**Kick-off: brick-built ball transport machine**

Our brand sells construction sets online to adult hobbyists. Many of them run rows of ball machines at shows, each machine passing balls to the next. We have none to offer. I want a motorised, brick-built module that takes in loose balls, carries them one at a time in plain sight and hands them on.

**Market**
- 10,000 sets a year.
- Retail price about €160, with a boxed cost of no more than €50. Use elements we already make wherever they will do.
- The customer builds it by hand, without tools or glue, and can take it apart again. A set that won't run after a careful build comes back to us.
- It travels by parcel as loose elements. No rigid piece may be longer than 150 mm, to suit our inner bags.

**What it must fit**
- Our building system: 8 mm grid, 9.6 mm bricks, 3.2 mm plates.
- Balls of 14 mm and 1.5 g.
- The hobby's inlet standard: an opening of at least 64 × 64 mm, with its rim no more than 96 mm above the table.
- A second copy of itself, next in the row on the same table.
- Our 9 V speed controller, which gives up to 1 A through the keyed stud plug.

**Performance**
- About one ball a second.
- At least 20 balls waiting at the inlet, fed without help.
- Show days of eight hours, indoors, in dry or damp rooms.
- A jammed ball or a caught finger must not damage the motor or drive.

**Size**
- At most 650 mm along the row, 200 mm deep and 190 mm high, moving parts included.
- Under 1 kg.

Processes, suppliers and the way the balls are moved are open.

**Design reasoning**

Heights are above the table; x runs from inlet to exit.

## What one ball a second asks for

A 1.5 g ball weighs 0.015 N, so payload hardly matters. Friction, starting the mechanism and jams set the loads. The hard parts are separating balls from a heap, meeting each with a carrier, and lifting it out to the next machine.

## Decisions

**1. Hopper, feeder and conveyor in line, with the motor behind the hopper.** The base is 512 × 80 mm. A 144 mm long bay behind the hopper brings the depth to 176 mm over its pinned legs. Putting that bay in line would make the module 580 + 144 = 724 mm long, against 650 allowed.

**2. A shallow hopper with a stirrer.** The opening is 64 mm between the side walls and 72 mm long before the deck. One layer holds 4 × 5 = 20 balls, with more in the lane. The floor falls 3° toward the lane. Three fingers on the first lifting step rise through a slot in the floor and break arches.

The inlet's end wall has a notch for the exit rods of a copy upstream, which end at 78 mm, while the full rim stands at 80. The notch is 24 mm wide and two plates deep (80 − 6.4 = 73.6 mm), and its studs reach 75.3 mm. With copies set 552 mm apart, the rods end 12 mm inside the hopper. There they take the room of two balls, but the 56 mm lane holds four: 20 − 2 + 4 = 22. A plate and a tile plug the notch, and pull off when a copy feeds the machine.

**3. Two lifting steps, rising in turn.** Balls leave the sill at 64 mm and must reach the chute with their undersides at about 87 mm. A single step loses another 3 mm across its sloping top, so it would need at least 26 mm of stroke. It would also have to separate the balls alone. Two steps of 22 mm share the work. The first has a 16 × 32 mm top, which can take two balls; the second is 16 × 16 mm and has room for one.
- The first step is driven both ways by a crank of 8 mm throw, through a rocker. Its eyes stand 40 mm apart on both guide rods, to resist racking.
- The second is lifted by a cam and lever, and falls under its own weight.

**4. Ten forks on a stop-and-go chain.** Each fork's two sides stand 16 mm apart and are up to 7.6 mm thick. The 8.4 mm gap holds a 14 mm ball, yet lets a 4.7 mm chute rod pass between them to hand it over. Thirty links of 12.25 mm give one fork every three links. At every second link, the 23.6 mm long fork feet would be only 0.9 mm apart.

A steadily moving chain needs fewer gears, but its fork would travel about 22 mm in the 0.63 s that this one stands still. That is more than a ball's diameter, so loading would depend on exact arrival.

**5. A nine-slot Geneva drive.** Its pin moves the star 40° during 140° of each turn and the crescent locks it for the other 220°. Gears of 36:12, 24:40 and 12:8 multiply 40° by 2.7 to 108°, exactly three teeth of the ten-tooth head sprocket. An acetal clip on the tail shaft's 14 mm drum damps rebound: 2 leaves × 1.5 N × 7 mm × 0.2 friction = about 4 N mm.

**6. The fork kicks the ball out.** Forks carry balls under the conveyor and drop them in a cradle. The next fork drives the ball up a 40° ramp and over the crest, which lifts it about 47 mm. Thrown freely and without spin, it would need √(2 × 9.81 × 0.047) = 0.96 m/s. The prong tip peaks at 6.1 rad/s × 0.52 × 2.7 × 1.25 × 64 mm = 0.69 m/s, so it must keep pushing for part of the way. This needs the full 9 V.

**7. One motor and a slip clutch.** One gear motor serves the cost aim and keeps feeder and chain geared together. At 370 rpm, reductions of 24:12 and 38:12 give 58 cycles a minute. The clutch slips at 0.055 N m on the pinion shaft.

| Point | Needed | Available, before losses |
|---|---|---|
| Motor | 0.009 N m running | 0.04 rated; the clutch limits it to 0.055 / 2 = 0.028 |
| Crankshaft | 0.045 N m running; up to 0.16 at starts, estimated | 0.055 × 38/12 = 0.17 N m |
| First step | about 0.4 N weight plus friction | 0.17 N m / 11 mm per radian = 15 N |
| Second step | about 0.13 N weight plus friction | about 10 N, estimated |
| Chain, mid-stroke | drag of 4 N mm / 16 mm = 0.25 N, plus inertia | 0.17 / 0.52 / 2.7 / 0.0198 m = 6 N |

**8. A frame of short pieces, pinned across its main joints.** The long rails are made from bricks of up to 16 studs, 128 mm long. Beams are pinned over two of the three joints in each rail, and a plate underneath bridges the third. Pinned legs stop the hopper's stud joints from pulling apart. A 3-4-5 brace ties the rear rail to the conveyor's tail pier: 128 mm along and 96 mm up, so both ends meet the 8 mm grid.

## Materials and moulding

Everything we make is injection moulded. The chain alone needs 300,000 links a year, and studs that are 0.08 mm tight need the repeatability of steel moulds. Most tools also serve other sets, and one tool serves every colour, which supports the €50 aim. A few shapes belong to this set, among them the wedge brick, guide brick, drag clip and Geneva pair.

- **Bricks, plates, tiles and beams:** ABS, mostly hollow or pocketed, with 0.6° draft on the walls. Side slides form the holes across the bricks.
- **Axles, pins and links:** acetal. Axles run dry with 0.2 mm of play in ABS holes. A stepped parting and windows form the links' snap clips without slides.
- **Cam, sprockets, pin wheel, clutch gear, bevel pinion and 12-tooth gears:** PA6. The cam, sprockets and pin wheel slide on acetal. PA6 cross holes are moulded at 4.65 mm instead of 4.68, so that they still grip after swelling in damp air.
- **Remaining gears, star wheel, clutch spider and crank:** acetal. Some gear pairs are therefore like on like.
- **Bushes, joiners, connectors and wheel rims:** ABS. Slides form most of the connectors' sockets.
- **Tyres:** TPE, stretched over their rims.

**Bought:** the 9 V gear motor with its resettable fuse, lead and plug, and one 14 mm ball. The flat four-core lead runs through the bay to a plug on a pier under the line shaft, with room for the controller's plug to stack on it.

## Building it and getting back in

1. Build the base, its splices and the rocker.
2. Raise the drive walls. Thread the camshaft with its bearing bricks on the bench, then fit it.
3. Add the upper shafts and gears, both steps and their guide rods.
4. Build the hopper, chute and bay; fit the motor and clutch.
5. Build the spine, slide in the sprocket shafts and mesh the gears at the teeth that the instructions show, which sets the chain's timing. Add the front bearing blocks and the support wheels.
6. Snap the chain together from the middle of its slack run. The last link goes in upright and swings down.
7. Add the cradle and exit, then turn ten cycles by hand without balls.

The chain opens at any snap hinge that can be reached, and no joint is glued or screwed.

## Check against the brief

| Target | Verdict |
|---|---|
| 650 × 200 × 190 mm | Met: about 580 × 176 × 170, with forks swinging |
| Under 1 kg | Met on estimate: 860 g |
| Rigid pieces up to 150 mm | Met: 128 mm |
| System grid; no tools or glue | Met for building: all joints press or snap together. Taking them apart by hand is to be tried |
| Runs after a careful build | Not shown: trial builds by customers must prove the gear timing |
| Inlet 64 × 64 mm, rim up to 96 mm | Met: 64 × 72 mm; rim 80 to 90 mm, knob top 96 mm |
| 20 balls waiting, fed without help | Capacity met in one layer, or with the lane where a copy feeds the machine, though at the inlet end the 80 mm rim stands just below the balls' centres; feeding to be tested |
| One ball a second | Missed on estimate: 58 forks a minute, but about 78 % of balls delivered, or 45 a minute. The cradle needs taller and longer side guards, clear of the prongs, to keep bouncing balls over the ramp. Drop trials must set their shape, as the kick leaves no speed in hand to make up for losses |
| Feeds a copy on the same table | Met on size, with all copies on the table and 552 mm apart: the exit rods' undersides cross the end wall at 76.8 mm or higher, and clear the notch's studs by 76.8 − 75.3 = 1.5 mm. Over a full rim, the upstream module would need a stand of two plates, 6.4 mm, and in a row of copies each would stand that much higher than the next. From the third-last copy back, the upper rim would then pass 96 mm. The notch reaches down to about floor level, so a machine that no copy feeds, whether first in the row or behind another make, keeps its plug. Whether the rods hold waiting balls back in the others has to be tested before release, since customers run these machines in rows |
| Feeds another make, rim up to 96 mm | Missed at the full height: the exit rods are 96 − 76.8 = 19.2 mm too low. The crest must rise by more than that, and the kick must grow with it |
| 9 V, 1 A | Met: 0.2 A running, 0.7 A stalled |
| Jam protection | To be tested. With high clutch friction a jam asks 0.075 / 2 = 0.038 N m of the motor before losses, close to its rated 0.04. A finger that stops the line shaft, ahead of the clutch, leaves only the motor's fuse, which must be shown to trip before motor or gears suffer. Leverage in the gears rises near the ends of the Geneva stroke, so the tooth loads there have to be worked out |
| Eight-hour days, damp rooms | To be tested, above all the wear of acetal gears on each other; if it is high, one of each pair must become PA6 |
| €50 boxed cost | Not costed; shared moulds and a single motor serve it, but parts, tooling and box must be priced before moulds are ordered |

Weak spots still open in the prototype:
- Balls can bounce off sideways as they drop toward the ramp. Timing and drag must be settled before the special moulds are cut.
- With low friction the clutch may slip at 0.04 N m, or 0.13 N m at the crankshaft, below the highest starting estimate. It must be tuned by trial to slip between 0.16 × 12/38 = 0.051 N m and the motor's 0.04 × 2 = 0.08 N m, before losses, in dry and damp rooms. Stiffer arms alone would lift the high-friction end to 0.075 × 0.051 / 0.04 = 0.096 N m, so the clutch's friction must vary less too.
- The drag clip creeps, to an estimated 2.3 N mm. If an aged clip no longer stops the rebound, its leaves need more bite.
- The chain's prongs pass the cradle's guards with only about 0.6 mm on each side, most of which side play can take up. The new guards must stand wider apart.
- Turned slowly by hand, the chain stops about 6 mm short, so balls are loaded only under power. The instructions must add a powered run with balls after the hand test.
- Reversing the motor spoils loading, so the controller's polarity matters, and its forward setting must be shown in the instructions.

Open points, none of them in the model below yet:
- Taller cradle guards, a retuned clutch, and a higher crest with a stronger kick: all hold up release, and their moulds with it.

design.py (build123d, millimetres) builds the pieces and their assembly, and ends with product, the parts list, where each made piece names the folder of its shop programs. Its other words: bodies: what moves as one, the first standing still; joins: how the copies of a body hold; joints: a tree, each at 0 in the pose drawn; flexible: thin and springy; loops: pins that close a linkage; couples: gears, screws, belts and cables; followers: pushed along until they touch; cables: drawn only; order: each copy with the way it comes from, and how far; show: about six seconds of the product at work; beside: lies by the product; prop: only held or worked on; pushed: stays until it is moved on; yearly: how many are made in a year; spec: the ratings, loads, sizes and flows of such a product; drives: what moves each axis; tools: tool points with their payload. Part 1 of 4:

FILE: design.py
"""Ball transport module, built from moulded construction elements.

A two-step feeder lifts 14 mm balls out of a hopper onto a chute. Ten forks on a tread chain take them one at a
time, carry them under the conveyor, drop them in a cradle and kick them over the exit ramp. One gear motor turns
the feeder's cam and crank through a slip clutch, and a Geneva drive geared to them moves the chain on by one fork a turn.
"""

import math
from collections import defaultdict
from contextlib import contextmanager
from functools import cache
from itertools import combinations

from build123d import *


# ---------------------------------------------------------------- the building system's standard sizes
# Running fits have 0.2 of play. Studs and pins are 0.08 tight and axles 0.02, and rely on the 0.01 that the system's moulds hold.
GRID = 8
HALF = GRID / 2
PLATE = 3.2
BRICK = 3 * PLATE
GAP = 0.1  # every face stands back from the grid by this
DRAFT, SHUT_OFF = 0.6, 5  # degrees: of a wall, and of a face in which a mould's halves meet
ROOF = 1.1
SEAT_D = 4.8  # the room for a stud between walls and tubes
WALL_IN = (GRID - SEAT_D) / 2
TUBE_D, TUBE_BORE, UNDER_PIN_D = 6.54, 4.6, 3.2
STUD_D = 4.88
STUD_H, STUD_LEAD_IN = 1.7, 0.3
STUD_BORE = 3
HOLE_D = 4.9
WAIST_GRIP = 0.02  # a drafted cross hole is so much smaller at its waist
HOLE_Z = 5.8  # above a brick's underside
HOLE_BOSS_D = 6.9
RECESS_D = 6.3
RECESS_H = 0.85
BEAM_W = 7.6
POCKET_D, POCKET_Y, POCKET_H = 1.5, 2.1, 2.5
ROUND_D = 7.4  # bushes, joiners and connectors
WAIST_D = 6.6
AXLE_D, AXLE_ARM = 4.7, 1.86
CROSS_D, CROSS_ARM = 4.68, AXLE_ARM  # the cross hole keys on an axle's arms and grips its tips: a bush bears 5 MPa and slides on with 30 N
NYLON_CROSS_D = 4.65  # the cross hole in PA6, which still grips once it has swollen in damp air
LEAD_IN = 0.4
PIN_D = 4.98  # grips a hole
SMOOTH_PIN_D = 4.7  # turns in a hole
PIN_BORE = 3
LIP_D, LIP_H, LIP_W = 5.3, 0.7, 3  # a lip stands only on the crown of each leg, which the slit lets give way
COLLAR_D, COLLAR_H = 6.1, 0.75
SLIT_W, SLIT_H = 1, 5.5  # a leg bends 0.25, at 3 % strain
MIDDLE_SLIT_AT = -1  # the long pin's third slit, a stud long
SPLIT_W = 1.5  # the short pin has no room for legs, and closes as a split ring
SOCKET_END = 1.5 * GRID  # from a connector's eye to the mouth of its socket
LUG_Z = 9
RAMP_LOW, RAMP_HIGH = PLATE, 6.2
SLOPE_TOE = PLATE
KNOB_H = 2 * PLATE
DECK_R = 5 * GRID
KNOB_CELL, INLAY_CELL = (3.5, 1.5), (5, 1)  # on the deck, in studs
CAP_H, CAP_STEP, CAP_STEP_LEAN = 5 * PLATE, 2 * PLATE, 0.5  # the tower's slope, and the step under its high end
ELBOW, BEND = 135, 35  # degrees between an elbow connector's sockets, and by which a bent beam turns
GUIDE_TIP = 2 * GRID
GUIDE_STUDS = [(4, 1), (5, 1), (5, 2), (5, 3), (5, 4)]
GUIDE_RUN_OUT = 30  # degrees: the wall never stands square to the floor's fall
WEDGE_LONG, WEDGE_TAPER = 6, 2  # studs

# ---------------------------------------------------------------- gears, wheels and the indexer
MODULE = 1
PRESSURE_ANGLE = 20
ADDENDUM, DEDENDUM = 0.8, 1.05
TOOTH_THINNING = 0.15
PROFILE_SHIFT = 0.4  # the teeth of the smallest and the largest gear stand so far out, toward mates that lie wide on the grid
TOOTH_W = 3.8
HUB_D = 6.8
WEB = 1.6
RIM = 1.6
PINION_TEETH, CROWN_TEETH = 12, 38
BEVEL_FACE = 4
PINION_BACK, CROWN_BACK = 3 * GRID, 1.5 * GRID  # from the axes' crossing to each hub's back
CLUTCH_R, CLUTCH_NOTCHES, CLUTCH_BITE, NOTCH_SLOPE = 9.2, 12, 0.5, 25
ARM_R, ARM_T, NOSE_R, SPOKE_W = 8.9, 1.2, 1, 2.4  # the four arms slip at 0.055 N m either way (0.04 to 0.075 at friction 0.1 to 0.3) and 29 MPa
NOSE_AT, NOSE_TURN = CLUTCH_R + CLUTCH_BITE - NOSE_R, 180 / CLUTCH_NOTCHES
WHEEL_D, WHEEL_RIDGE_D, WHEEL_RIDGE_W = 23.4, 24.6, 1.2
TYRE_D, TYRE_SET = 30.4, 0.975  # the tyre's bore is so much smaller than the rim that it is stretched over
SLOTS = 9
GENEVA_CENTRES = 3 * GRID
GENEVA_CRANK = GENEVA_CENTRES * math.sin(math.pi / SLOTS)
STAR_R = GENEVA_CENTRES * math.cos(math.pi / SLOTS)
GENEVA_PIN_D, GENEVA_PLAY = 3.2, 0.1
LOCK_R = 5
STAR_T, STAR_HUB_L = PLATE, 1.5 * GRID  # the hub holds the star clear of the gears beside it
THROW = GRID
CAM_BASE_R, CAM_NOSE_R, CAM_FLANK_R, CAM_REACH = 8, 5, 30, 15.5
LEVER_L = 54  # from the middle of its eye
COUPLING_D = 14

# ---------------------------------------------------------------- tread chain
FORKS, LINKS_A_FORK = 10, 3
LINKS = FORKS * LINKS_A_FORK
LOADING_FORK, CLOSING_LINK = 4, 21  # the fork that waits at the chute and the link that goes in last, counted from 0
PITCH = 12.25
TREAD_W = 38
TREAD_UNDER, TREAD_DECK, TREAD_TOP = 1.6, 3, 4  # heights above the hinge line
BAND_W = 7.2
WING_W, WING_L, WING_UNDER, WING_CHAMFER = 3.6, 11.4, -1, 1.2  # the wings run on the support wheels
ROLLER_D, ROLLER_L = 4.4, 11.4
HINGE_D = 2.4
CHEEK_Y, CHEEK_W = 14.1, 1.8
CLIP_Y, CLIP_W, CLIP_D, CLIP_BORE, CLIP_MOUTH = 11.3, 3.4, 4.4, 2.6, 2
CLIP_X = (PITCH - CLIP_BORE + HINGE_D) / 2  # a clip stands back by its play, so that the taut chain has its pitch
CLEAT_X, CLEAT_W = 2.4, 1.4
FOLD_IN, FOLD_BACK, FOLD_BACK_AT_FORK = 110, 11, 2  # degrees that a free hinge allows
HEAD_TEETH, TAIL_TEETH, SPROCKET_W = 10, 8, 7.4
HEAD_R, TAIL_R = (PITCH / 2 / math.sin(math.pi / teeth) for teeth in (HEAD_TEETH, TAIL_TEETH))
SPROCKET_PLAY = 0.3  # before and behind a roller, and under a link's tread
SEAT_PLAY = 0.15  # under a roller, which rides on the pitch circle once the PA6 has swollen
DRAG_ALONG = 2.5 * GRID  # from the drag clip's pin to the tail shaft, which lies a plate higher
DRAG_T, DRAG_BITE, DRAG_TIP = 1.6, 0.5, 3  # each leaf presses on the drum with 1.5 N, and the two brake it with 4 N mm

# ---------------------------------------------------------------- bought gear motor and its plug
MOTOR_D, MOTOR_L, MOTOR_NOSE = 24, 48, 16
MOTOR_HUB_D = 7.6
CORE_D, CORES = 1.2, 4  # the motor's flat lead
BALL_D = 14

# ---------------------------------------------------------------- the module: x from the hopper to the exit, y from the front
# A wall, pier or brick is placed by its lower front left corner; a shaft, post or beam by its axis.
LENGTH, WIDTH = 64 * GRID, 10 * GRID
BAY_L, BAY_REAR = 18 * GRID, 20 * GRID
END_X, END_WALL_X = LENGTH - GRID, BAY_L - GRID
LANE_Y, SILL_Y, SPINE_Y, WALL_Y, REAR_Y = (row * GRID for row in (4, 6, 7, 8, 9))
BAY_CORNER_Y, BAY_WALL_Y = WIDTH + 4 * GRID, BAY_REAR - GRID
RAIL_TOP = PLATE + BRICK
RAIL_HOLE = PLATE + HOLE_Z
RAILS = [(1, 16), (17, 16), (33, 16), (49, 14)]  # in studs: where each brick of a long rail starts, and its length
FEET = [(10, 0, 3, 2), (15, 0, 3, 2), (22, 0, 4, 2), (31, 0, 4, 2), (45, 0, 8, 2)]  # in studs: x, y, and the size each way
REAR_FEET = [(0, 8, 2, 4), (10, 8, 3, 2), (16, 9, 2, 3), (21, 8, 4, 2), (31, 9, 4, 2), (45, 9, 8, 2)]
DRIVE_FEET = [(25, 9, 2, 8), (13, 15, 8, 2), (13, 17, 2, 2), (21, 14, 4, 2), (21, 17, 4, 2), (9, 15, 4, 2), (3, 14, 2, 6)]
CROSS_MEMBER_X = 11 * GRID
SPLICE_X, TAIL_SPLICE_X = 28 * GRID, 47 * GRID

# Hopper and rear bay
RIM_Z = 21 * PLATE
UPPER_RIM_X, UPPER_RIM_Z = 7 * GRID, RIM_Z + BRICK
DECK_X, DECK_Z = 10 * GRID, UPPER_RIM_Z + BRICK
STRIPE_Z = 13 * PLATE
FIRST_LEG_X, SECOND_LEG_X = 2 * GRID, 16 * GRID
FLOOR_Z, FLOOR_FALL = 18 * PLATE, 3  # the floor's bearers, and its slope in degrees
STIRRER_X, STIRRER_Y, FINGERS = 11 * GRID, 7 * GRID, 3  # its slot in the floor
SHELF_Z = 14 * PLATE
PLUG = Vector(12 * GRID, 15 * GRID, 8 * PLATE)  # with room above it for the controller's plug to stack on

# Feeder and chute
FIRST_STEP_X, SECOND_STEP_X = 20 * GRID, 22 * GRID
FIRST_WELL_X, SECOND_WELL_X = FIRST_STEP_X - GRID, SECOND_STEP_X - GRID
FIRST_STEP_H, SECOND_STEP_H = 11 * PLATE, 14 * PLATE  # under the ramp tiles
FIRST_ROD = 9 * GRID  # the connecting rod, eye to eye
ROCKER, LIFTER = 7 * GRID, 2 * GRID  # the first rod swings a rocker, whose end lifts the step by an upright link
ROCKER_Z = RAIL_HOLE + 2 * GRID
FIRST_ROD_Y, CAM_Y = 13 * GRID, 2 * GRID
CHUTE_X = 24 * GRID
CHUTE_PIER_X = CHUTE_X - GRID
CHUTE_PIVOT_X, CHUTE_Z, CHUTE_FALL = CHUTE_PIER_X + HALF, RAIL_HOLE + 9 * GRID, 5
CHUTE_L = 52.5  # the rods end just outside the prongs' sweep, and have no collar, which would knock the ball aside
GUARD_X, GUARD_Y, GUARD_Z = 29 * GRID, 2.5 * GRID, RAIL_HOLE + 8 * GRID

# Drive
LOW_GIRDER_Z, TIE_Z, LEVER_BRICK_Z, GIRDER_Z, KEEL_Z, SPINE_Z = (plates * PLATE for plates in (12, 16, 19, 22, 29, 32))
CAM_Z, LEVER_Z, SHAFT_Z, LARGE_GEAR_Z = (z + HOLE_Z for z in (LOW_GIRDER_Z, LEVER_BRICK_Z, GIRDER_Z, SPINE_Z))
TOWER_Z, SPINE_TOP = GIRDER_Z + BRICK, SPINE_Z + BRICK
CRANK_X = 26 * GRID  # the camshaft lies straight under the crankshaft
BEARING_X, STRUT_X, GIRDER_X = CRANK_X - GRID, CRANK_X + GRID, CRANK_X + 2 * GRID
IDLER_X, PIN_WHEEL_X, STAR_X = (CRANK_X + k * GENEVA_CENTRES for k in (1, 2, 3))
STEP_UP_X = STAR_X + 3 * GRID
LARGE_GEAR_X = STEP_UP_X - HALF
GEAR_Y, OUTER_GEAR_Y = WIDTH + HALF, WIDTH + 3 * HALF
LIFTER_Y = OUTER_GEAR_Y + 1.5 * HALF
LINE_Y, LINE_Z = 16 * GRID, CAM_Z + 2 * GRID  # the line shaft runs along the bay, over the motor
MOTOR_X, STAND_X, CLUTCH_WALL_X = 4 * GRID, 10.5 * GRID, 14 * GRID  # the motor's face, and the line shaft's other two bearings
PINION_Y = LINE_Y + GRID
GEARBOX_X, GEARBOX_Y, GEARBOX_Z = CRANK_X - 4 * GRID, PINION_Y - 3 * GRID, 2 * PLATE  # the corner of the two walls that carry the bevel gears
SMALL_GEAR, STEP_UP_GEAR, LINE_GEAR, MIDDLE_GEAR, CAM_GEAR, STAR_GEAR, LARGE_GEAR = 8, 12, 16, 24, 32, 36, 40  # teeth
MOTOR_RATIO = MIDDLE_GEAR / STEP_UP_GEAR * CROWN_TEETH / PINION_TEETH  # motor turns to one turn of cam and crank
STEP_UP = STAR_GEAR / STEP_UP_GEAR * MIDDLE_GEAR / LARGE_GEAR * STEP_UP_GEAR / SMALL_GEAR  # head sprocket turns to one turn of the star wheel
CAM_TURN = 204  # the cam's nose as it stands, anticlockwise from +x
STAR_TURN = 180  # a locking hollow faces the pin wheel
CRANK_TEETH_ON, PIN_TEETH_ON, LARGE_TEETH_ON, HEAD_TEETH_ON = -5, -2, -0.5, 0  # timing: each of these gears stands so many teeth further on

# Conveyor and exit
HEAD_X, HEAD_Z = LARGE_GEAR_X + GRID, LARGE_GEAR_Z - 2 * PLATE
TAIL_X, TAIL_Z = HEAD_X + 16 * GRID, HEAD_Z + PLATE
HEAD_BLOCK_X, TAIL_BLOCK_X, TAIL_PIER_X = HEAD_X - 3 * HALF, TAIL_X - 5 * HALF, TAIL_X - 3 * HALF
HEAD_ARM_X, TAIL_ARM_X = HEAD_X + 5 * HALF, TAIL_BLOCK_X - 3 * GRID  # they cross close under the top run, clear of the sprockets
BRACE_X = 38 * GRID
WHEEL_X, WHEEL_Z, WHEEL_GAUGE = 46 * GRID, RAIL_HOLE + 12 * GRID, 4.5 * GRID
WHEEL_TURN = 30
CHAIN_Y = 4.5 * GRID
KEEPER_H = HALF  # a prong's axle stands so far into the fork, and keeps the ball in until the fork swings up round the tail
TRACK_Y = (CHAIN_Y - GRID, CHAIN_Y + GRID)  # prongs, chute rods and exit rods
SHAFT_SPAN = Vector(TAIL_X - HEAD_X, TAIL_Z - HEAD_Z)
TOP_SIDE = math.degrees(math.atan2(SHAFT_SPAN.Y, SHAFT_SPAN.X) + math.acos((HEAD_R - TAIL_R) / SHAFT_SPAN.length))  # where the top run touches each sprocket
TOP_RUN_L = math.sqrt(SHAFT_SPAN.length**2 - (HEAD_R - TAIL_R) ** 2)
HEAD_MM, TAIL_MM = (PITCH * teeth / 360 for teeth in (HEAD_TEETH, TAIL_TEETH))  # of chain, to a degree of each sprocket
BRACKET_X = TAIL_BLOCK_X + 3 * GRID
CRADLE_X, CRADLE_Z = BRACKET_X + 2 * GRID, RAIL_HOLE + 3 * GRID
CREST_X, CREST_Z = LENGTH + SOCKET_END, RAIL_HOLE + 9 * GRID
CREST_POST_Y = 7 * GRID
CREST_FALL = 3  # degrees of the exit rods

ON_FLOOR = (Align.CENTER, Align.CENTER, Align.MIN)
LEAN = math.tan(math.radians(DRAFT))


# ================================================================ features that many elements share
def polar(radius, angle):
    return (radius * math.cos(math.radians(angle)), radius * math.sin(math.radians(angle)))


def cross(across=CROSS_D, arm=CROSS_ARM):
    """The section of the system's cross axle, or of the hole that it keys into."""
    with BuildSketch(mode=Mode.PRIVATE) as section:
        Rectangle(across + 1, arm)
        Rectangle(arm, across + 1)
        Circle(across / 2, mode=Mode.INTERSECT)
    return section.sketch


def cross_hole(length=GRID, drafted=False, across=CROSS_D):
    """The cutter for a cross hole along z, with a lead-in at both mouths; a drafted one is tightest half way through."""
    with BuildPart(mode=Mode.PRIVATE) as cutter:
        if drafted:
            extrude(cross(across - WAIST_GRIP, CROSS_ARM - WAIST_GRIP), amount=length / 2, both=True, taper=-DRAFT)
        else:
            extrude(cross(across), amount=length / 2, both=True)
        for turn in (0, 180):
            with Locations(Rot(turn, 0, 0) * Pos(0, 0, length / 2 - GAP - 2 * LEAD_IN)):
                Cone(CROSS_ARM / 2, CROSS_ARM / 2 + 3 * LEAD_IN, 2 * LEAD_IN + GAP, align=ON_FLOOR)
    return cutter.part


def pin_hole(length=GRID):
    """The cutter for the system's round hole along z, recessed at both mouths for a pin's collar and lip."""
    with BuildPart(mode=Mode.PRIVATE) as cutter:
        Cylinder(HOLE_D / 2, length)
        with Locations((0, 0, (length - RECESS_H) / 2), (0, 0, (RECESS_H - length) / 2)):
            Cylinder(RECESS_D / 2, RECESS_H)
    return cutter.part


def drafted_pin_hole():
    """The same hole for beams, where the mould's two halves form it: narrowest half way through."""
    waist_r = HOLE_D / 2
    with BuildPart(mode=Mode.PRIVATE) as cutter:
        for turn in (0, 180):
            with Locations(Rot(turn, 0, 0)):
                Cone(waist_r, waist_r + HALF * LEAN, HALF, align=ON_FLOOR)
            with Locations(Rot(turn, 0, 0) * Pos(0, 0, HALF - RECESS_H)):
                Cone(RECESS_D / 2 - RECESS_H * LEAN, RECESS_D / 2, RECESS_H, align=ON_FLOOR)
    return cutter.part


def cell_centres(cells):
    return [((i + 0.5) * GRID, (j + 0.5) * GRID) for i, j in cells]


def all_cells(long, wide):
    return [(i, j) for i in range(long) for j in range(wide)]


def clutch_tubes(spots, depth, solid=False):
    """Tubes, or pins under a piece one stud wide, that grip the studs between them."""
    radius = (UNDER_PIN_D if solid else TUBE_D) / 2
    with BuildPart(mode=Mode.PRIVATE) as tubes:
        with Locations(*spots):
            Cone(radius, radius + depth * LEAN, depth, align=ON_FLOOR)
            if not solid:
                Cone(TUBE_BORE / 2, TUBE_BORE / 2 - depth * LEAN, depth, align=ON_FLOOR, mode=Mode.SUBTRACT)
    return tubes.part


def studs(cells, height, hollow=False):
    with BuildPart(mode=Mode.PRIVATE) as stud:
        Cylinder(STUD_D / 2, STUD_H, align=ON_FLOOR)
        chamfer(stud.edges().sort_by(Axis.Z)[-1], STUD_LEAD_IN)
        if hollow:
            Cylinder(STUD_BORE / 2, STUD_H, align=ON_FLOOR, mode=Mode.SUBTRACT)
    with BuildPart(mode=Mode.PRIVATE) as row:
        with Locations(*[(x, y, height) for x, y in cell_centres(cells)]):
            add(stud.part)
    return row.part


def outline(long, wide, inset):
    """A piece's plan, from the grid's corner, drawn in by inset all round."""
    with BuildSketch(mode=Mode.PRIVATE) as plan:
        with Locations((long * GRID / 2, wide * GRID / 2)):
            Rectangle(long * GRID - 2 * inset, wide * GRID - 2 * inset)
    return plan.sketch


# ================================================================ studded elements: the origin is the grid's lower corner
def tile(wide, long, height=PLATE):
    with BuildPart() as part:
        extrude(outline(long, wide, GAP), amount=height, taper=DRAFT)
        extrude(outline(long, wide, WALL_IN), amount=height - ROOF, taper=DRAFT, mode=Mode.SUBTRACT)
        rows = [j * GRID for j in range(1, wide)] or [HALF]
        if long > 1:
            add(clutch_tubes([(i * GRID, y) for i in range(1, long) for y in rows], height - ROOF, solid=wide == 1))
    return part.part


def plate(wide, long, height=PLATE):
    with BuildPart() as part:
        add(tile(wide, long, height))
        add(studs(all_cells(long, wide), height))
    return part.part


def brick(wide, long):
    return plate(wide, long, BRICK)


def holed_brick(long, keyed=False):
    """A brick with a hole across it between each two studs, or under its only one."""
    middle = Plane.XZ.offset(-HALF)
    spots = [(i * GRID, HOLE_Z) for i in range(1, long)] or [(HALF, HOLE_Z)]
    with BuildPart() as part:
        add(tile(1, long, BRICK))
        with BuildSketch(middle):
            with Locations(*spots):
                Circle(HOLE_BOSS_D / 2)
                Rectangle(HOLE_BOSS_D, BRICK - HOLE_Z - ROOF / 2, align=(Align.CENTER, Align.MIN))
        extrude(amount=HALF - 1, both=True)
        with Locations(*[middle.location * Pos(*spot) for spot in spots]):
            add(cross_hole() if keyed else pin_hole(), mode=Mode.SUBTRACT)
        add(studs(all_cells(long, 1), BRICK, hollow=True))
    return part.part


def make_single_holed_brick():
    return holed_brick(1)


def make_cross_hole_brick():
    return holed_brick(2, keyed=True)


CORNER_CELLS = [cell for cell in all_cells(3, 3) if sum(cell) < 3]


def make_corner_plate():
    side, short = 3 * GRID, GRID + 2

    def plan(inset):
        return [(inset, inset), (side - inset, inset), (side - inset, short - inset), (short - inset, side - inset), (inset, side - inset)]

    with BuildPart() as part:
        with BuildSketch():
            Polygon(*plan(GAP), align=None)
        extrude(amount=PLATE, taper=DRAFT)
        with BuildSketch():
            Polygon(*plan(WALL_IN), align=None)
        extrude(amount=PLATE - ROOF, mode=Mode.SUBTRACT)
        add(clutch_tubes([(GRID, GRID)], PLATE - ROOF))
        add(studs(CORNER_CELLS, PLATE))
    return part.part


def make_lug_plate():
    """Sits on two studs and carries a round hole for a post's upper pin."""
    middle = Plane.XZ.offset(-HALF)
    with BuildPart() as part:
        add(tile(1, 2))
        with BuildSketch(middle):
            with Locations((GRID, LUG_Z)):
                Circle(BEAM_W / 2)
            with Locations((GRID, PLATE - ROOF / 2)):
                Trapezoid(BEAM_W + 0.2, LUG_Z - PLATE + ROOF / 2, 90 - DRAFT, align=(Align.CENTER, Align.MIN))
        extrude(amount=HALF - 2 * GAP, both=True)
        with Locations(middle.location * Pos(GRID, LUG_Z)):
            add(pin_hole(), mode=Mode.SUBTRACT)
    return part.part


def make_ramp_tile():
    """2 x 2, falling toward +x: the top of each step, and the hopper's sill."""
    with BuildPart() as part:
        extrude(outline(2, 2, GAP), amount=RAMP_HIGH + 1, taper=DRAFT)
        with BuildSketch(Plane.XZ):
            Polygon((0, RAMP_HIGH), (2 * GRID, RAMP_LOW), (2 * GRID, BRICK), (0, BRICK), align=None)
        extrude(amount=2 * GRID, both=True, mode=Mode.SUBTRACT)
        extrude(outline(2, 2, WALL_IN), amount=PLATE - ROOF, mode=Mode.SUBTRACT)
        add(clutch_tubes([(GRID, GRID)], PLATE - ROOF))
    return part.part


def curved_slope(wide, high, step=0):
    """A smooth cap, three studs long, that is level at its +x end and curves down toward x = 0; behind its first stud the underside may step up."""
    length = 3 * GRID

    def above(drop):
        with BuildSketch(Plane.XZ, mode=Mode.PRIVATE) as room:
            with BuildLine():
                TangentArc((length, high - drop), (0, SLOPE_TOE - drop), tangent=(-1, 0))
                Polyline((0, SLOPE_TOE - drop), (0, high + 1), (length, high + 1), (length, high - drop))
            make_face()
        return room.sketch

    with BuildPart(mode=Mode.PRIVATE) as hollow:
        if step:
            extrude(outline(1, wide, WALL_IN), amount=high, taper=DRAFT)
            extrude(Pos(GRID, 0, step) * outline(2, wide, WALL_IN), amount=high, taper=DRAFT)
        else:
            extrude(outline(3, wide, WALL_IN), amount=high, taper=DRAFT)
        extrude(above(ROOF + 0.3), amount=wide * GRID, both=True, mode=Mode.SUBTRACT)
    with BuildPart(mode=Mode.PRIVATE) as tubes:
        add(clutch_tubes([(i * GRID, wide * HALF, step) for i in ((2,) if step else (1, 2))], high, solid=wide == 1))
        if step:
            add(clutch_tubes([(HALF, GRID)], high, solid=True))
        extrude(above(ROOF / 2), amount=2 * wide * GRID, both=True, mode=Mode.SUBTRACT)
        split(bisect_by=Plane.XY.offset(high), keep=Keep.BOTTOM)
    with BuildPart() as part:
        extrude(outline(3, wide, GAP), amount=high + 0.5, taper=DRAFT)
        extrude(above(0), amount=wide * GRID, both=True, mode=Mode.SUBTRACT)
        add(hollow.part, mode=Mode.SUBTRACT)
        add(tubes.part)
        if step:
            extrude(cap_step(), amount=wide * GRID, both=True, mode=Mode.SUBTRACT)
    return part.part


def cap_step():
    """The room under the high end of the tower's slope, seen from its side."""
    with BuildSketch(Plane.XZ, mode=Mode.PRIVATE) as room:
        Polygon((GRID - GAP - CAP_STEP_LEAN, 0), (6 * GRID, 0), (6 * GRID, CAP_STEP), (GRID - GAP, CAP_STEP), align=None)
    return room.sketch


def make_rim_slope():
    return curved_slope(1, BRICK + PLATE)


def make_cap_slope():
    return curved_slope(2, CAP_H, CAP_STEP)


def deck_plan(first_row, inset):
    """Six studs square, less the quarter circle that leads the balls to the lane."""
    with BuildSketch(mode=Mode.PRIVATE) as plan:
        with Locations((0, first_row * GRID)):
            add(outline(6, 6 - first_row, inset))
        with Locations((0, 6 * GRID)):
            Circle(DECK_R + inset, mode=Mode.SUBTRACT)
        if first_row:
            Rectangle(2 * (GUIDE_TIP + inset), 12 * GRID, mode=Mode.SUBTRACT)
            with Locations(Pos(0, 6 * GRID) * Rot(0, 0, -GUIDE_RUN_OUT)):
                Rectangle(DECK_R + inset, DECK_R, align=(Align.MIN, Align.MIN), mode=Mode.SUBTRACT)
        else:
            with Locations(*cell_centres([INLAY_CELL])):
                Rectangle(GRID + 2 * inset, GRID + 2 * inset, mode=Mode.SUBTRACT)
    return plan.sketch


def make_deck_tile():
    with BuildPart() as part:
        extrude(deck_plan(0, GAP), amount=PLATE, taper=DRAFT)
        extrude(deck_plan(0, WALL_IN), amount=PLATE - ROOF, mode=Mode.SUBTRACT)
        add(clutch_tubes([(4 * GRID, GRID), (5 * GRID, 3 * GRID)], PLATE - ROOF))
        add(studs([KNOB_CELL], PLATE))
    return part.part


def make_guide_brick():
    """The curved wall that hangs under the deck tile."""
    with BuildPart() as part:
        extrude(deck_plan(1, GAP), amount=BRICK, taper=DRAFT)
        extrude(deck_plan(1, WALL_IN), amount=BRICK - ROOF, taper=DRAFT, mode=Mode.SUBTRACT)
        add(studs(GUIDE_STUDS, BRICK))
    return part.part


def make_wedge_brick():
    """The lane's rear wall. Its -x end tapers to the +y face, so that no ball comes to rest against it."""
    length, taper = WEDGE_LONG * GRID, WEDGE_TAPER * GRID
    with BuildPart() as part:
        with BuildSketch():
            Polygon((GAP, GRID - GAP), (GAP, GRID - GAP - ROOF), (taper, GAP), (length - GAP, GAP), (length - GAP, GRID - GAP), align=None)
        extrude(amount=BRICK, taper=DRAFT, dir=(0, 0, 1))
        with BuildSketch():
            Polygon((HALF + WALL_IN, GRID - WALL_IN), (taper, WALL_IN), (length - WALL_IN, WALL_IN), (length - WALL_IN, GRID - WALL_IN), align=None)
        extrude(amount=BRICK - ROOF, taper=DRAFT, mode=Mode.SUBTRACT)
        add(studs(all_cells(WEDGE_LONG, 1)[WEDGE_TAPER:], BRICK))
    return part.part


def make_knob():
    with BuildPart() as part:
        with Locations((HALF, HALF)):
            Cone(HALF - GAP, HALF - GAP - KNOB_H * LEAN, KNOB_H, align=ON_FLOOR)
            fillet(part.edges().sort_by(Axis.Z)[-1], 0.6)
            Cylinder(SEAT_D / 2, PLATE - ROOF, align=ON_FLOOR, mode=Mode.SUBTRACT)
            Cone(STUD_BORE / 2, STUD_BORE / 2 - KNOB_H * LEAN, KNOB_H, align=ON_FLOOR, mode=Mode.SUBTRACT)
    return part.part


# ================================================================ beams: holes along z, the origin in the middle of the first
def beam_body(spots, keyed, thick):
    """A bar through the hole centres in spots; those whose numbers are in keyed are cross holes."""
    pairs = list(zip(spots, spots[1:]))
    with BuildPart() as part:
        with BuildSketch():
            for a, b in pairs:
                SlotCenterPoint(Vector(a) / 2 + Vector(b) / 2, b, BEAM_W)
        extrude(amount=thick / 2 - GAP, both=True, taper=DRAFT)
        round_hole = drafted_pin_hole() if thick == GRID else pin_hole(thick)
        for k, spot in enumerate(spots):
            with Locations(spot):
                add(cross_hole(thick, drafted=thick == GRID) if k in keyed else round_hole, mode=Mode.SUBTRACT)
        if thick == GRID:
            for (a, b), side in ((pair, side) for pair in pairs for side in (1, -1)):
                run = Vector(b) - Vector(a)
                across = Vector(-run.Y, run.X) * (POCKET_Y / GRID)
                with BuildSketch(Plane.XY.offset(side * HALF)):
                    with Locations(Vector(a) + run / 2 + across, Vector(a) + run / 2 - across):
                        Circle(POCKET_D / 2)
                extrude(amount=-side * POCKET_H, taper=DRAFT, mode=Mode.SUBTRACT)
    return part.part


def in_line(holes):
    return [(k * GRID, 0) for k in range(holes)]


def beam(holes):
    return beam_body(in_line(holes), (), GRID)


def thin_beam(holes):
    return beam_body(in_line(holes), (0, holes - 1), HALF)


def make_crest_post():
    return beam_body(in_line(10), (9,), GRID)


ANGLE_BEAM_SPOTS = [(GRID, 0), *[(0, k * GRID) for k in range(4)]]


def make_angle_beam():
    return beam_body(ANGLE_BEAM_SPOTS, (4,), GRID)


BENT_BEAM_SPOTS = [(-2 * GRID, 0), (-GRID, 0), *[polar(k * GRID, BEND) for k in range(5)]]


def make_bent_beam():
    """Keyed at its short end and at its bend, which is the origin."""
    return beam_body(BENT_BEAM_SPOTS, (0, 2), GRID)


def make_rod_cap():
    """Takes two rods, with a round hole across its middle."""
    with BuildPart() as part:
        with BuildSketch():
            SlotCenterToCenter(2 * GRID, BEAM_W)
        extrude(amount=HALF - GAP, both=True, taper=DRAFT)
        with GridLocations(2 * GRID, 0, 2, 1):
            add(cross_hole(drafted=True), mode=Mode.SUBTRACT)
        add(pin_hole(), rotation=(90, 0, 0), mode=Mode.SUBTRACT)
    return part.part


# ================================================================ pins, axles and sleeves: along z, the origin in the middle
def pin_side(start, end, diameter=PIN_D):
    """The half outline of a pin from its collar at start to its tip at end."""
    way = math.copysign(1, end - start)
    tip = end - way * GAP
    return [
        (COLLAR_D / 2, start + way * COLLAR_H),
        (diameter / 2, start + way * COLLAR_H),
        (diameter / 2, tip - way * LEAD_IN),
        (diameter / 2 - LEAD_IN / 2, tip),
        (PIN_BORE / 2, tip),
    ]


def lips(end):
    """The two barbs at a pin's tip, toward +y and -y, with a lead-in of 30 degrees."""
    way = math.copysign(1, end)
    tip, land = end - way * GAP, LIP_H / 4
    nose_r = LIP_D / 2 - (LIP_H - land) * math.tan(math.radians(30))
    with BuildPart(mode=Mode.PRIVATE) as barbs:
        with BuildSketch(Plane.XZ):
            Polygon((PIN_BORE / 2, tip), (nose_r, tip), (LIP_D / 2, tip - way * (LIP_H - land)), (LIP_D / 2, tip - way * LIP_H), (PIN_BORE / 2, tip - way * LIP_H), align=None)
        revolve(axis=Axis.Z)
        with Locations((0, 0, tip)):
            Box(LIP_W, GRID, GRID, mode=Mode.INTERSECT)
    return barbs.part


def pin(length, collar=0):
    """A hollow friction pin with lipped ends. Each end is slit; the short pin is split all along one side instead."""
    with BuildPart() as part:
        with BuildSketch(Plane.XZ):
            Polygon(*pin_side(collar, -length / 2)[::-1], *pin_side(collar, length / 2), align=None)
        revolve(axis=Axis.Z)
        add([lips(length / 2), lips(-length / 2)])
        if length > 2 * SLIT_H:
            with Locations((0, 0, length / 2), (0, 0, -length / 2)):
                Box(GRID, SLIT_W, 2 * SLIT_H, mode=Mode.SUBTRACT)
        else:
            Box(GRID, SPLIT_W, length, align=(Align.MIN, Align.CENTER, Align.CENTER), mode=Mode.SUBTRACT)
    return part.part


def make_pin():
    return pin(2 * GRID)


def make_long_pin():
    """Its middle is slit too, and gives way in its hole."""
    with BuildPart() as part:
        add(pin(3 * GRID, collar=HALF))
        with Locations((0, 0, MIDDLE_SLIT_AT)):
            Box(GRID, SLIT_W, GRID, mode=Mode.SUBTRACT)
    return part.part


def make_short_pin():
    return pin(GRID)


def axle(units):
    length = units * GRID - 2 * GAP
    with BuildPart() as part:
        Cylinder(AXLE_D / 2, length)
        chamfer(part.edges().filter_by(GeomType.CIRCLE), LEAD_IN)
        extrude(cross(AXLE_D + 1, AXLE_ARM), amount=length, both=True, mode=Mode.INTERSECT)
    return part.part


def make_axle_pin():
    """A friction pin toward +z and a cross axle toward -z."""
    with BuildPart() as part:
        with Locations((0, 0, -HALF)):
            add(axle(1))
        extrude(cross(AXLE_D, AXLE_ARM), amount=-1)
        with BuildSketch(Plane.XZ):
            Polygon((0, 0), (COLLAR_D / 2, 0), *pin_side(0, GRID), (PIN_BORE / 2, ROOF), (0, ROOF), align=None)
        revolve(axis=Axis.Z)
        add(lips(GRID))
        with Locations((0, 0, GRID)):
            Box(GRID, SLIT_W, 2 * SLIT_H, mode=Mode.SUBTRACT)
    return part.part


def make_eye_axle():
    """A cross axle along +x with a round eye at its end: the second step's lever."""
    with BuildPart() as part:
        with BuildSketch():
            Circle(BEAM_W / 2)
        extrude(amount=HALF - GAP, both=True, taper=DRAFT)
        with Locations(Pos(LEVER_L / 2, 0, 0) * Rot(0, 90, 0)):
            add(axle(LEVER_L / GRID))
        add(drafted_pin_hole(), mode=Mode.SUBTRACT)
    return part.part


def bush(length):
    with BuildPart() as part:
        Cylinder(ROUND_D / 2, length - 2 * GAP)
        with BuildSketch(Plane.XZ):
            with Locations((ROUND_D / 2, 0)):
                RectangleRounded(ROUND_D - WAIST_D, length - 2.6, 0.3)
        revolve(axis=Axis.Z, mode=Mode.SUBTRACT)
        add(cross_hole(length), mode=Mode.SUBTRACT)
    return part.part


def make_bush():
    return bush(GRID)


def make_half_bush():
    return bush(HALF)


def make_joiner():
    """Joins two axles; on a fork it is the prong."""
    with BuildPart() as part:
        with BuildSketch():
            Circle(ROUND_D / 2)
            with PolarLocations(ROUND_D / 2 + 0.4, 4, 45):
                Circle(1.2, mode=Mode.SUBTRACT)
        extrude(amount=GRID - GAP, both=True, taper=DRAFT)
        add(cross_hole(2 * GRID), mode=Mode.SUBTRACT)
    return part.part


def make_coupling():
    """A drum on a web and a hub. One joins two axles and, rolled under a finger, turns the module; the drag clip runs on another."""
    with BuildPart() as part:
        with BuildSketch():
            Circle(COUPLING_D / 2)
        extrude(amount=GRID - GAP, both=True, taper=DRAFT)
        for side in (1, -1):
            with BuildSketch(Plane.XY.offset(side * WEB / 2)):
                Circle(COUPLING_D / 2 - RIM)
                Circle(ROUND_D / 2, mode=Mode.SUBTRACT)
            extrude(amount=side * GRID, taper=-DRAFT, mode=Mode.SUBTRACT)
        add(cross_hole(2 * GRID), mode=Mode.SUBTRACT)
    return part.part


def make_sleeve():
    """A fork's stem: a plain tube with a slot across its waist."""
    with BuildPart() as part:
        Cylinder(BEAM_W / 2, 2 * GRID - 2 * GAP)
        Cylinder(HOLE_D / 2, 2 * GRID, mode=Mode.SUBTRACT)
        Box(GRID, PIN_BORE + 1, SLIT_W, mode=Mode.SUBTRACT)
    return part.part


def connector(sockets, key=None):
    """An eye along z, with an axle socket at each angle in sockets; with key, the eye is a cross hole at that angle."""
    with BuildPart() as part:
        with BuildSketch():
            Circle(BEAM_W / 2)
        extrude(amount=HALF - GAP, both=True, taper=DRAFT)
        for angle in sockets:
            mouth = Rot(0, 0, angle) * Rot(0, 90, 0)
            with Locations(mouth):
                Cylinder(ROUND_D / 2 - GAP, SOCKET_END - GAP, align=ON_FLOOR)
            with Locations(mouth * Pos(0, 0, HALF)):
                add(socket_core(), mode=Mode.SUBTRACT)
        add(pin_hole() if key is None else cross_hole(drafted=True), rotation=(0, 0, key or 0), mode=Mode.SUBTRACT)
    return part.part


def socket_core(length=GRID):
    with BuildPart(mode=Mode.PRIVATE) as core:
        extrude(cross(), amount=length)
        with Locations((0, 0, GRID - GAP - 2 * LEAD_IN)):
            Cone(CROSS_ARM / 2, CROSS_ARM / 2 + 3 * LEAD_IN, 2 * LEAD_IN + GAP, align=ON_FLOOR)
    return core.part


EYE_SOCKETS, STRAIGHT_SOCKETS, ELBOW_SOCKETS = (0,), (0, 180), (0, -ELBOW)


def make_eye_connector():
    return connector(EYE_SOCKETS)


def make_straight_connector():
    return connector(STRAIGHT_SOCKETS)


def make_keyed_connector():
    return connector(EYE_SOCKETS, key=0)


def elbow_window(upper, depth=0):
    """Opens one end of the slanted socket from above, or the other from below; the two meet in a leaning face."""
    lean = math.tan(math.radians(SHUT_OFF))
    with BuildPart(mode=Mode.PRIVATE) as window:
        with BuildSketch(Plane.XZ):
            with Locations(Pos(GRID, 0) * Rot(0, 0, 0 if upper else 180)):
                far = [(-HALF, HALF), (-HALF, -depth)] if upper else [(-HALF - 1 - HALF * lean, HALF), (-HALF - 1 + depth * lean, -depth)]
                Polygon((-depth * lean, -depth), (HALF * lean, HALF), *far, align=None)
        extrude(amount=CROSS_D / 2, both=True)
    return Rot(0, 0, ELBOW_SOCKETS[1]) * window.part


def make_elbow_connector():  # its slanted socket is two half bridges, since no slide draws at that angle
    with BuildPart() as part:
        add(connector(ELBOW_SOCKETS, key=CREST_FALL))
        add([elbow_window(True), elbow_window(False)], mode=Mode.SUBTRACT)
    return part.part


def make_cross_block():
    """A round eye along z, and one stud toward +y a cross hole along x, through which a rod passes."""
    with BuildPart() as part:
        with BuildSketch():
            Circle(BEAM_W / 2)
        extrude(amount=HALF - GAP, both=True, taper=DRAFT)
        with BuildSketch():
            Rectangle(WAIST_D, GRID, align=(Align.CENTER, Align.MIN))
        extrude(amount=WAIST_D / 2, both=True, taper=DRAFT)
        with Locations(Pos(0, GRID, 0) * Rot(0, 90, 0)):
            Cylinder(BEAM_W / 2, GRID - 2 * GAP)
            add(cross_hole(), mode=Mode.SUBTRACT)
        add(drafted_pin_hole(), mode=Mode.SUBTRACT)
    return part.part


def cam_outline():
    """Base circle, two flanks and the nose, which lies on +x; all four arcs run smoothly into each other."""
    nose = Vector(CAM_REACH - CAM_NOSE_R, 0)
    to_base, to_nose = CAM_FLANK_R - CAM_BASE_R, CAM_FLANK_R - CAM_NOSE_R
    along = (to_base**2 - to_nose**2 + nose.X**2) / (2 * nose.X)
    centre = Vector(along, -math.sqrt(to_base**2 - along**2))
    heel, toe = -centre.normalized() * CAM_BASE_R, nose + (nose - centre).normalized() * CAM_NOSE_R
    with BuildSketch(mode=Mode.PRIVATE) as profile:
        with BuildLine():
            ThreePointArc((heel.X, -heel.Y), (-CAM_BASE_R, 0), heel)
            RadiusArc(heel, toe, CAM_FLANK_R)
            ThreePointArc(toe, (CAM_REACH, 0), (toe.X, -toe.Y))
            RadiusArc((toe.X, -toe.Y), (heel.X, -heel.Y), CAM_FLANK_R)
        make_face()
    return profile.sketch


def make_cam():
    """Plain toward +z, and hollow behind."""
    with BuildPart() as part:
        extrude(cam_outline(), amount=TOOTH_W / 2, both=True)
        with BuildSketch():
            add(cam_outline())
            offset(amount=-RIM)
        extrude(amount=-TOOTH_W, mode=Mode.SUBTRACT)
        with BuildSketch():
            Circle(HUB_D / 2)
        extrude(amount=HALF - GAP, both=True, taper=DRAFT)
        add(cross_hole(drafted=True, across=NYLON_CROSS_D), mode=Mode.SUBTRACT)
    return part.part


def make_crank():
    """A thin web keyed on its shaft, with a smooth snap pin toward +z."""
    with BuildPart() as part:
        with BuildSketch():
            SlotCenterPoint((THROW / 2, 0), (THROW, 0), ROUND_D)
        extrude(amount=HALF / 2 - GAP, both=True)
        add(cross_hole(HALF), mode=Mode.SUBTRACT)
        with BuildSketch(Plane.XZ):
            with Locations((THROW, 0)):
                Polygon((PIN_BORE / 2, 0), (COLLAR_D / 2, 0), *pin_side(HALF / 2, HALF / 2 + GRID, SMOOTH_PIN_D), align=None)
        revolve(axis=Axis((THROW, 0, 0), (0, 0, 1)))
        with Locations((THROW, 0, 0)):
            add(lips(HALF / 2 + GRID), rotation=(0, 0, 90))
            Cylinder(PIN_BORE / 2, GRID, mode=Mode.SUBTRACT)
        with Locations((THROW, 0, HALF / 2 + GRID)):
            Box(SLIT_W, GRID, 2 * SLIT_H, mode=Mode.SUBTRACT)
    return part.part


# ================================================================ gears and wheels: along z, the origin in the middle of the hub
def flank(teeth):
    """Radius and half angle (degrees) of a tooth at its root, where the involute starts, half way up and at its tip."""
    shift = PROFILE_SHIFT if teeth in (SMALL_GEAR, LARGE_GEAR) else 0
    pitch_r = teeth * MODULE / 2
    base_r = pitch_r * math.cos(math.radians(PRESSURE_ANGLE))

    def involute(radius):
        roll = math.acos(min(1, base_r / radius))
        return math.tan(roll) - roll

    start = max(base_r, pitch_r - ADDENDUM + shift)
    thickness = math.pi * MODULE / 2 - TOOTH_THINNING + 2 * shift * math.tan(math.radians(PRESSURE_ANGLE))
    half = thickness / 2 / pitch_r + involute(pitch_r)
    tip = pitch_r + ADDENDUM + shift
    return [(r, math.degrees(half - involute(max(r, start)))) for r in (pitch_r - DEDENDUM + shift, start, (start + tip) / 2, tip)]


def toothed_disc(teeth):
    """A spur gear's outline, with a tooth on +x."""
    step = 360 / teeth
    with BuildSketch(mode=Mode.PRIVATE) as disc:
        with BuildLine():
            for k in range(teeth):
                up = [polar(r, k * step - half) for r, half in flank(teeth)]
                down = [polar(r, k * step + half) for r, half in flank(teeth)[::-1]]
                root_r, root_half = flank(teeth)[0]
                Line(up[0], up[1])
                ThreePointArc(*up[1:])
                Line(up[3], down[0])
                ThreePointArc(*down[:3])
                Polyline(down[2], down[3], polar(root_r, (k + 1) * step - root_half))
        make_face()
    return disc.sketch


def spur_gear(teeth, holes, tooth_at=0):
    """Rim, web and hub; holes are the plain round holes in the web."""
    with BuildPart() as part:
        extrude(Rot(0, 0, tooth_at) * toothed_disc(teeth), amount=TOOTH_W / 2, both=True)
        for side in (1, -1):
            with BuildSketch(Plane.XY.offset(side * WEB / 2)):
                Circle(teeth * MODULE / 2 - DEDENDUM - RIM)
            extrude(amount=side * TOOTH_W, mode=Mode.SUBTRACT)
        with BuildSketch():
            Circle(HUB_D / 2)
        extrude(amount=HALF - GAP, both=True, taper=DRAFT)
        add(cross_hole(), mode=Mode.SUBTRACT)
        for spot, diameter in holes:
            with Locations(spot):
                Cylinder(diameter / 2, GRID, mode=Mode.SUBTRACT)
    return part.part


def make_gear_40():
    """A tooth space lies on each arm of its cross, which sets the chain's timing by half a tooth."""
    outer = [((i * 1.5 * GRID, j * HALF)[::flip], HOLE_D) for i in (1, -1) for j in (1, -1) for flip in (1, -1)]
    return spur_gear(LARGE_GEAR, outer + [(polar(7, 45 + 90 * k), 4) for k in range(4)], 180 / LARGE_GEAR)


def make_gear_36():
    return spur_gear(STAR_GEAR, [(polar(GRID, 45 + 90 * k), HOLE_D) for k in range(4)])


def make_gear_32():
    return spur_gear(CAM_GEAR, [(polar(GRID, 45 + 90 * k), HOLE_D) for k in range(4)])


def make_gear_24():
    return spur_gear(MIDDLE_GEAR, [(polar(6.4, 45 + 90 * k), 4) for k in range(4)])


def make_gear_16():
    return spur_gear(LINE_GEAR, [])


def make_clutch_gear():
    """A toothed cup that runs loose on its shaft, with shallow notches inside for the spider."""
    slope = math.radians(NOTCH_SLOPE)
    apex, deep = NOSE_AT + (NOSE_R + GAP / 2) / math.cos(slope), 2 * NOSE_R * math.tan(slope)
    with BuildPart() as part:
        with BuildSketch():
            add(toothed_disc(MIDDLE_GEAR))
            Circle(CLUTCH_R, mode=Mode.SUBTRACT)
            with PolarLocations(apex, CLUTCH_NOTCHES, NOSE_TURN):
                Polygon((0, 0), (-deep, 2 * NOSE_R), (-deep, -2 * NOSE_R), align=None, mode=Mode.SUBTRACT)
        extrude(amount=TOOTH_W / 2, both=True)
        with BuildSketch(Plane.XY.offset(-TOOTH_W / 2)):
            Circle(CLUTCH_R + RIM - GAP)
            Circle(HOLE_D / 2, mode=Mode.SUBTRACT)
        extrude(amount=TOOTH_W / 2 + GAP - HALF)
    return part.part

def make_clutch_spider():
    """Keyed on the shaft. Two springy arms run each way round, so that it clicks past the notches at one torque, forward and backward."""
    nose_x, nose_y = polar(NOSE_AT, NOSE_TURN)
    with BuildPart() as part:
        with BuildSketch():
            Circle(ARM_R)
            Circle(ARM_R - ARM_T, mode=Mode.SUBTRACT)
            Rectangle(2 * CLUTCH_R, 2 * (nose_y - NOSE_R / 2), mode=Mode.SUBTRACT)
            Rectangle(SPOKE_W, 2 * ARM_R - ARM_T)
            with GridLocations(2 * nose_x, 2 * nose_y, 2, 2):
                Circle(NOSE_R)
        extrude(amount=TOOTH_W / 2 - GAP, both=True)
        with Locations((0, 0, GAP - TOOTH_W / 2)):
            Cylinder(ROUND_D / 2, HALF + TOOTH_W / 2 - 2 * GAP, align=ON_FLOOR)
        add(cross_hole(), mode=Mode.SUBTRACT)
    return part.part


def solid_gear(teeth, across=CROSS_D):
    with BuildPart() as part:
        extrude(toothed_disc(teeth), amount=HALF - GAP, both=True)
        add(cross_hole(across=across), mode=Mode.SUBTRACT)
    return part.part


def make_gear_8():
    return solid_gear(SMALL_GEAR)


def make_gear_12():
    return solid_gear(STEP_UP_GEAR, NYLON_CROSS_D)


def tooth_space(teeth, mate):
    """The cutter for one space of a straight bevel gear on +x; the cones' apex is the origin and the gear lies below it."""
    cone = math.atan2(teeth, mate)
    distance = math.hypot(teeth, mate) * MODULE / 2
    spur_teeth = teeth / math.cos(cone)
    along = Vector(math.sin(cone), 0, -math.cos(cone))
    outward = Vector(math.cos(cone), 0, math.sin(cone))
    side = [Vector(polar(r, 180 / spur_teeth - half)) - Vector(spur_teeth * MODULE / 2, 0) for r, half in flank(spur_teeth)]
    side.append(side[-1] + Vector(0.6, 0.3))
    with BuildPart(mode=Mode.PRIVATE) as cutter:
        for share in (0.6, 1.2):
            with BuildSketch(Plane(along * distance * share, x_dir=outward, z_dir=along)):
                with BuildLine():
                    right = [point * share for point in side]
                    left = [Vector(point.X, -point.Y) for point in right]
                    ThreePointArc(*right[1:4])
                    Polyline(right[3], right[4], left[4], left[3])
                    ThreePointArc(*left[3:0:-1])
                    Polyline(left[1], left[0], right[0], right[1])
                make_face()
        loft()
    return cutter.part


def tip_cone(teeth, mate, share):
    """Radius and height under the apex of a bevel gear's tips, at that share of the way out to the heel."""
    cone = math.atan2(teeth, mate)
    return (share * (teeth * MODULE / 2 + ADDENDUM * math.cos(cone)), share * (ADDENDUM * math.sin(cone) - mate * MODULE / 2))


BEVEL_TOE = 1 - BEVEL_FACE / (math.hypot(PINION_TEETH, CROWN_TEETH) * MODULE / 2)
PINION_SHOULDER = tip_cone(PINION_TEETH, CROWN_TEETH, 1)[1] - 1.2  # the flat face behind each gear's teeth
CROWN_SHOULDER = tip_cone(CROWN_TEETH, PINION_TEETH, 1)[1] - 2.1 - WEB


def make_bevel_pinion():
    """The origin is the apex; a tooth space lies on +x."""
    toe, heel = (tip_cone(PINION_TEETH, CROWN_TEETH, share) for share in (BEVEL_TOE, 1))
    back = PINION_SHOULDER
    with BuildPart() as part:
        with BuildSketch(Plane.XZ):
            Polygon((0, back), (heel[0], back), heel, toe, (0, toe[1]), align=None)
        revolve(axis=Axis.Z)
        with PolarLocations(0, PINION_TEETH):
            add(tooth_space(PINION_TEETH, CROWN_TEETH), mode=Mode.SUBTRACT)
        with BuildSketch(Plane.XY.offset(back)):
            Circle(ROUND_D / 2)
        extrude(amount=-(PINION_BACK + back - GAP), taper=DRAFT)
        extrude(cross(NYLON_CROSS_D), amount=-PINION_BACK, mode=Mode.SUBTRACT)
    return part.part


def make_bevel_crown():
    """The origin is the apex; a tooth space lies on +x."""
    toe, heel = (tip_cone(CROWN_TEETH, PINION_TEETH, share) for share in (BEVEL_TOE, 1))
    floor, back = CROWN_SHOULDER + WEB, CROWN_SHOULDER
    with BuildPart() as part:
        with BuildSketch(Plane.XZ):
            Polygon((0, back), (heel[0], back), heel, toe, (toe[0] - 0.2, floor), (0, floor), align=None)
        revolve(axis=Axis.Z)
        with PolarLocations(0, CROWN_TEETH):
            add(tooth_space(CROWN_TEETH, PINION_TEETH), mode=Mode.SUBTRACT)
        with Locations((0, 0, GAP - CROWN_BACK)):
            Cylinder(ROUND_D / 2, GRID - 2 * GAP, align=ON_FLOOR)
        extrude(cross(), amount=-CROWN_BACK, mode=Mode.SUBTRACT)
    return part.part


def make_pulley():
    with BuildPart() as part:
        Cylinder(WHEEL_D / 2, HALF - 2 * GAP)
        Cylinder(WHEEL_RIDGE_D / 2, WHEEL_RIDGE_W)
        for side in (1, -1):
            with BuildSketch(Plane.XY.offset(side * (HALF / 2 - RECESS_H))):
                Circle(WHEEL_D / 2 - 1)
                Circle(ROUND_D / 2, mode=Mode.SUBTRACT)
            extrude(amount=side * RECESS_H, mode=Mode.SUBTRACT)
        with PolarLocations(GRID - 0.4, 6):
            Cylinder(HOLE_D / 2, GRID, mode=Mode.SUBTRACT)
        add(cross_hole(HALF), mode=Mode.SUBTRACT)
    return part.part


def make_tyre():
    with BuildPart() as part:
        Cylinder(TYRE_D / 2, HALF - 2 * GAP)
        fillet(part.edges().filter_by(GeomType.CIRCLE), 1)
        Cylinder(WHEEL_D / 2 * TYRE_SET, HALF, mode=Mode.SUBTRACT)
        Cylinder(WHEEL_RIDGE_D / 2 * TYRE_SET, WHEEL_RIDGE_W + GAP, mode=Mode.SUBTRACT)
    return part.part


def sprocket(teeth, radius):
    """A pocket lies on +x. Each flank is the arc on which a roller swings out about its neighbour."""
    pocket_r, half = ROLLER_D / 2 + SPROCKET_PLAY, 180 / teeth
    chord = radius * math.cos(math.radians(half))
    with BuildSketch(mode=Mode.PRIVATE) as tooth:
        with Locations((chord, 0)):
            Rectangle(TREAD_UNDER - SPROCKET_PLAY, PITCH, align=(Align.MIN, Align.CENTER))
        for side in (1, -1):
            with Locations((chord, side * PITCH / 2)):
                Circle(PITCH - pocket_r, mode=Mode.INTERSECT)
    with BuildPart() as part:
        with BuildSketch():
            RegularPolygon(radius, teeth)
            with PolarLocations(0, teeth, half):
                add(tooth.sketch)
            with PolarLocations(radius, teeth):
                SlotOverall(2 * pocket_r, ROLLER_D + 2 * SEAT_PLAY, rotation=90, mode=Mode.SUBTRACT)
        extrude(amount=SPROCKET_W / 2, both=True)
        Cylinder(ROUND_D / 2, GRID - 2 * GAP)
        for side in (1, -1):
            with BuildSketch(Plane.XY.offset(side * WEB / 2)):
                Circle(radius - pocket_r - RIM)
                Circle(ROUND_D / 2, mode=Mode.SUBTRACT)
            extrude(amount=side * HALF, taper=-DRAFT, mode=Mode.SUBTRACT)
        add(cross_hole(across=NYLON_CROSS_D), mode=Mode.SUBTRACT)
    return part.part


def make_sprocket():
    return sprocket(HEAD_TEETH, HEAD_R)


def make_small_sprocket():
    return sprocket(TAIL_TEETH, TAIL_R)


def make_drag_clip():
    """An eye for a pin, and toward +x two leaves that pinch a drum; they are drawn as moulded, and the drum spreads them."""
    inner = COUPLING_D / 2 - DRAG_BITE
    bend, tip = BEAM_W / 2 + inner, math.hypot(DRAG_ALONG, PLATE) + DRAG_TIP
    with BuildPart() as part:
        with BuildSketch() as plan:
            with Locations((tip, 0)):
                SlotCenterToCenter(2 * (tip - bend), 2 * (inner + DRAG_T))
                SlotCenterToCenter(2 * (tip - bend), 2 * inner, mode=Mode.SUBTRACT)
            split(bisect_by=Plane.YZ.offset(tip), keep=Keep.BOTTOM)
            Circle(BEAM_W / 2 - GAP)
            fillet(plan.vertices().filter_by_position(Axis.X, 0, BEAM_W / 2), DRAG_T / 2)
        extrude(amount=HALF - GAP, taper=DRAFT, dir=UP)
        mirror(about=Plane.XY)
        add(drafted_pin_hole(), mode=Mode.SUBTRACT)
    return part.part


def make_star_wheel():
    """A locking hollow lies on +x; the star lies under z = 0, and its hub runs on toward +z."""
    slot_bottom = GENEVA_CENTRES - GENEVA_CRANK - 0.2
    with BuildPart() as part:
        with BuildSketch():
            Circle(STAR_R)
            with PolarLocations(GENEVA_CENTRES, SLOTS):
                Circle(LOCK_R + 2 * GENEVA_PLAY, mode=Mode.SUBTRACT)
            with PolarLocations(slot_bottom + STAR_R / 2, SLOTS, 180 / SLOTS):
                SlotCenterToCenter(STAR_R, GENEVA_PIN_D + 2 * GENEVA_PLAY, mode=Mode.SUBTRACT)
        extrude(amount=-STAR_T)
        with BuildSketch():
            Circle(ROUND_D / 2)
        extrude(amount=STAR_HUB_L - STAR_T - 2 * GAP, taper=DRAFT)
        with Locations((0, 0, STAR_HUB_L / 2 - STAR_T - GAP)):
            add(cross_hole(STAR_HUB_L, drafted=True), mode=Mode.SUBTRACT)
    return part.part


def make_pin_wheel():
    """Drives the star wheel: a toothed cup, and on its +z face the pin (on +x) and the locking crescent."""
    with BuildPart() as part:
        with BuildSketch():
            add(toothed_disc(MIDDLE_GEAR))
            Circle(MIDDLE_GEAR * MODULE / 2 - DEDENDUM - RIM, mode=Mode.SUBTRACT)
        extrude(amount=TOOTH_W / 2, both=True)
        with BuildSketch(Plane.XY.offset(TOOTH_W / 2)):
            Circle(MIDDLE_GEAR * MODULE / 2 - DEDENDUM - GAP)
        extrude(amount=HALF - GAP - TOOTH_W / 2)
        with BuildSketch(Plane.XY.offset(TOOTH_W / 2)):
            Circle(HUB_D / 2)
        extrude(amount=GAP - HALF - TOOTH_W / 2, taper=DRAFT)
        add(cross_hole(across=NYLON_CROSS_D), mode=Mode.SUBTRACT)
        with BuildSketch(Plane.XY.offset(HALF - GAP)):
            Circle(LOCK_R)
            Circle(LOCK_R - 2, mode=Mode.SUBTRACT)
            with Locations((GENEVA_CENTRES, 0)):
                Circle(STAR_R + 0.6, mode=Mode.SUBTRACT)
            with Locations((GENEVA_CRANK, 0)):
                Circle(GENEVA_PIN_D / 2)
        extrude(amount=HALF)
    return part.part
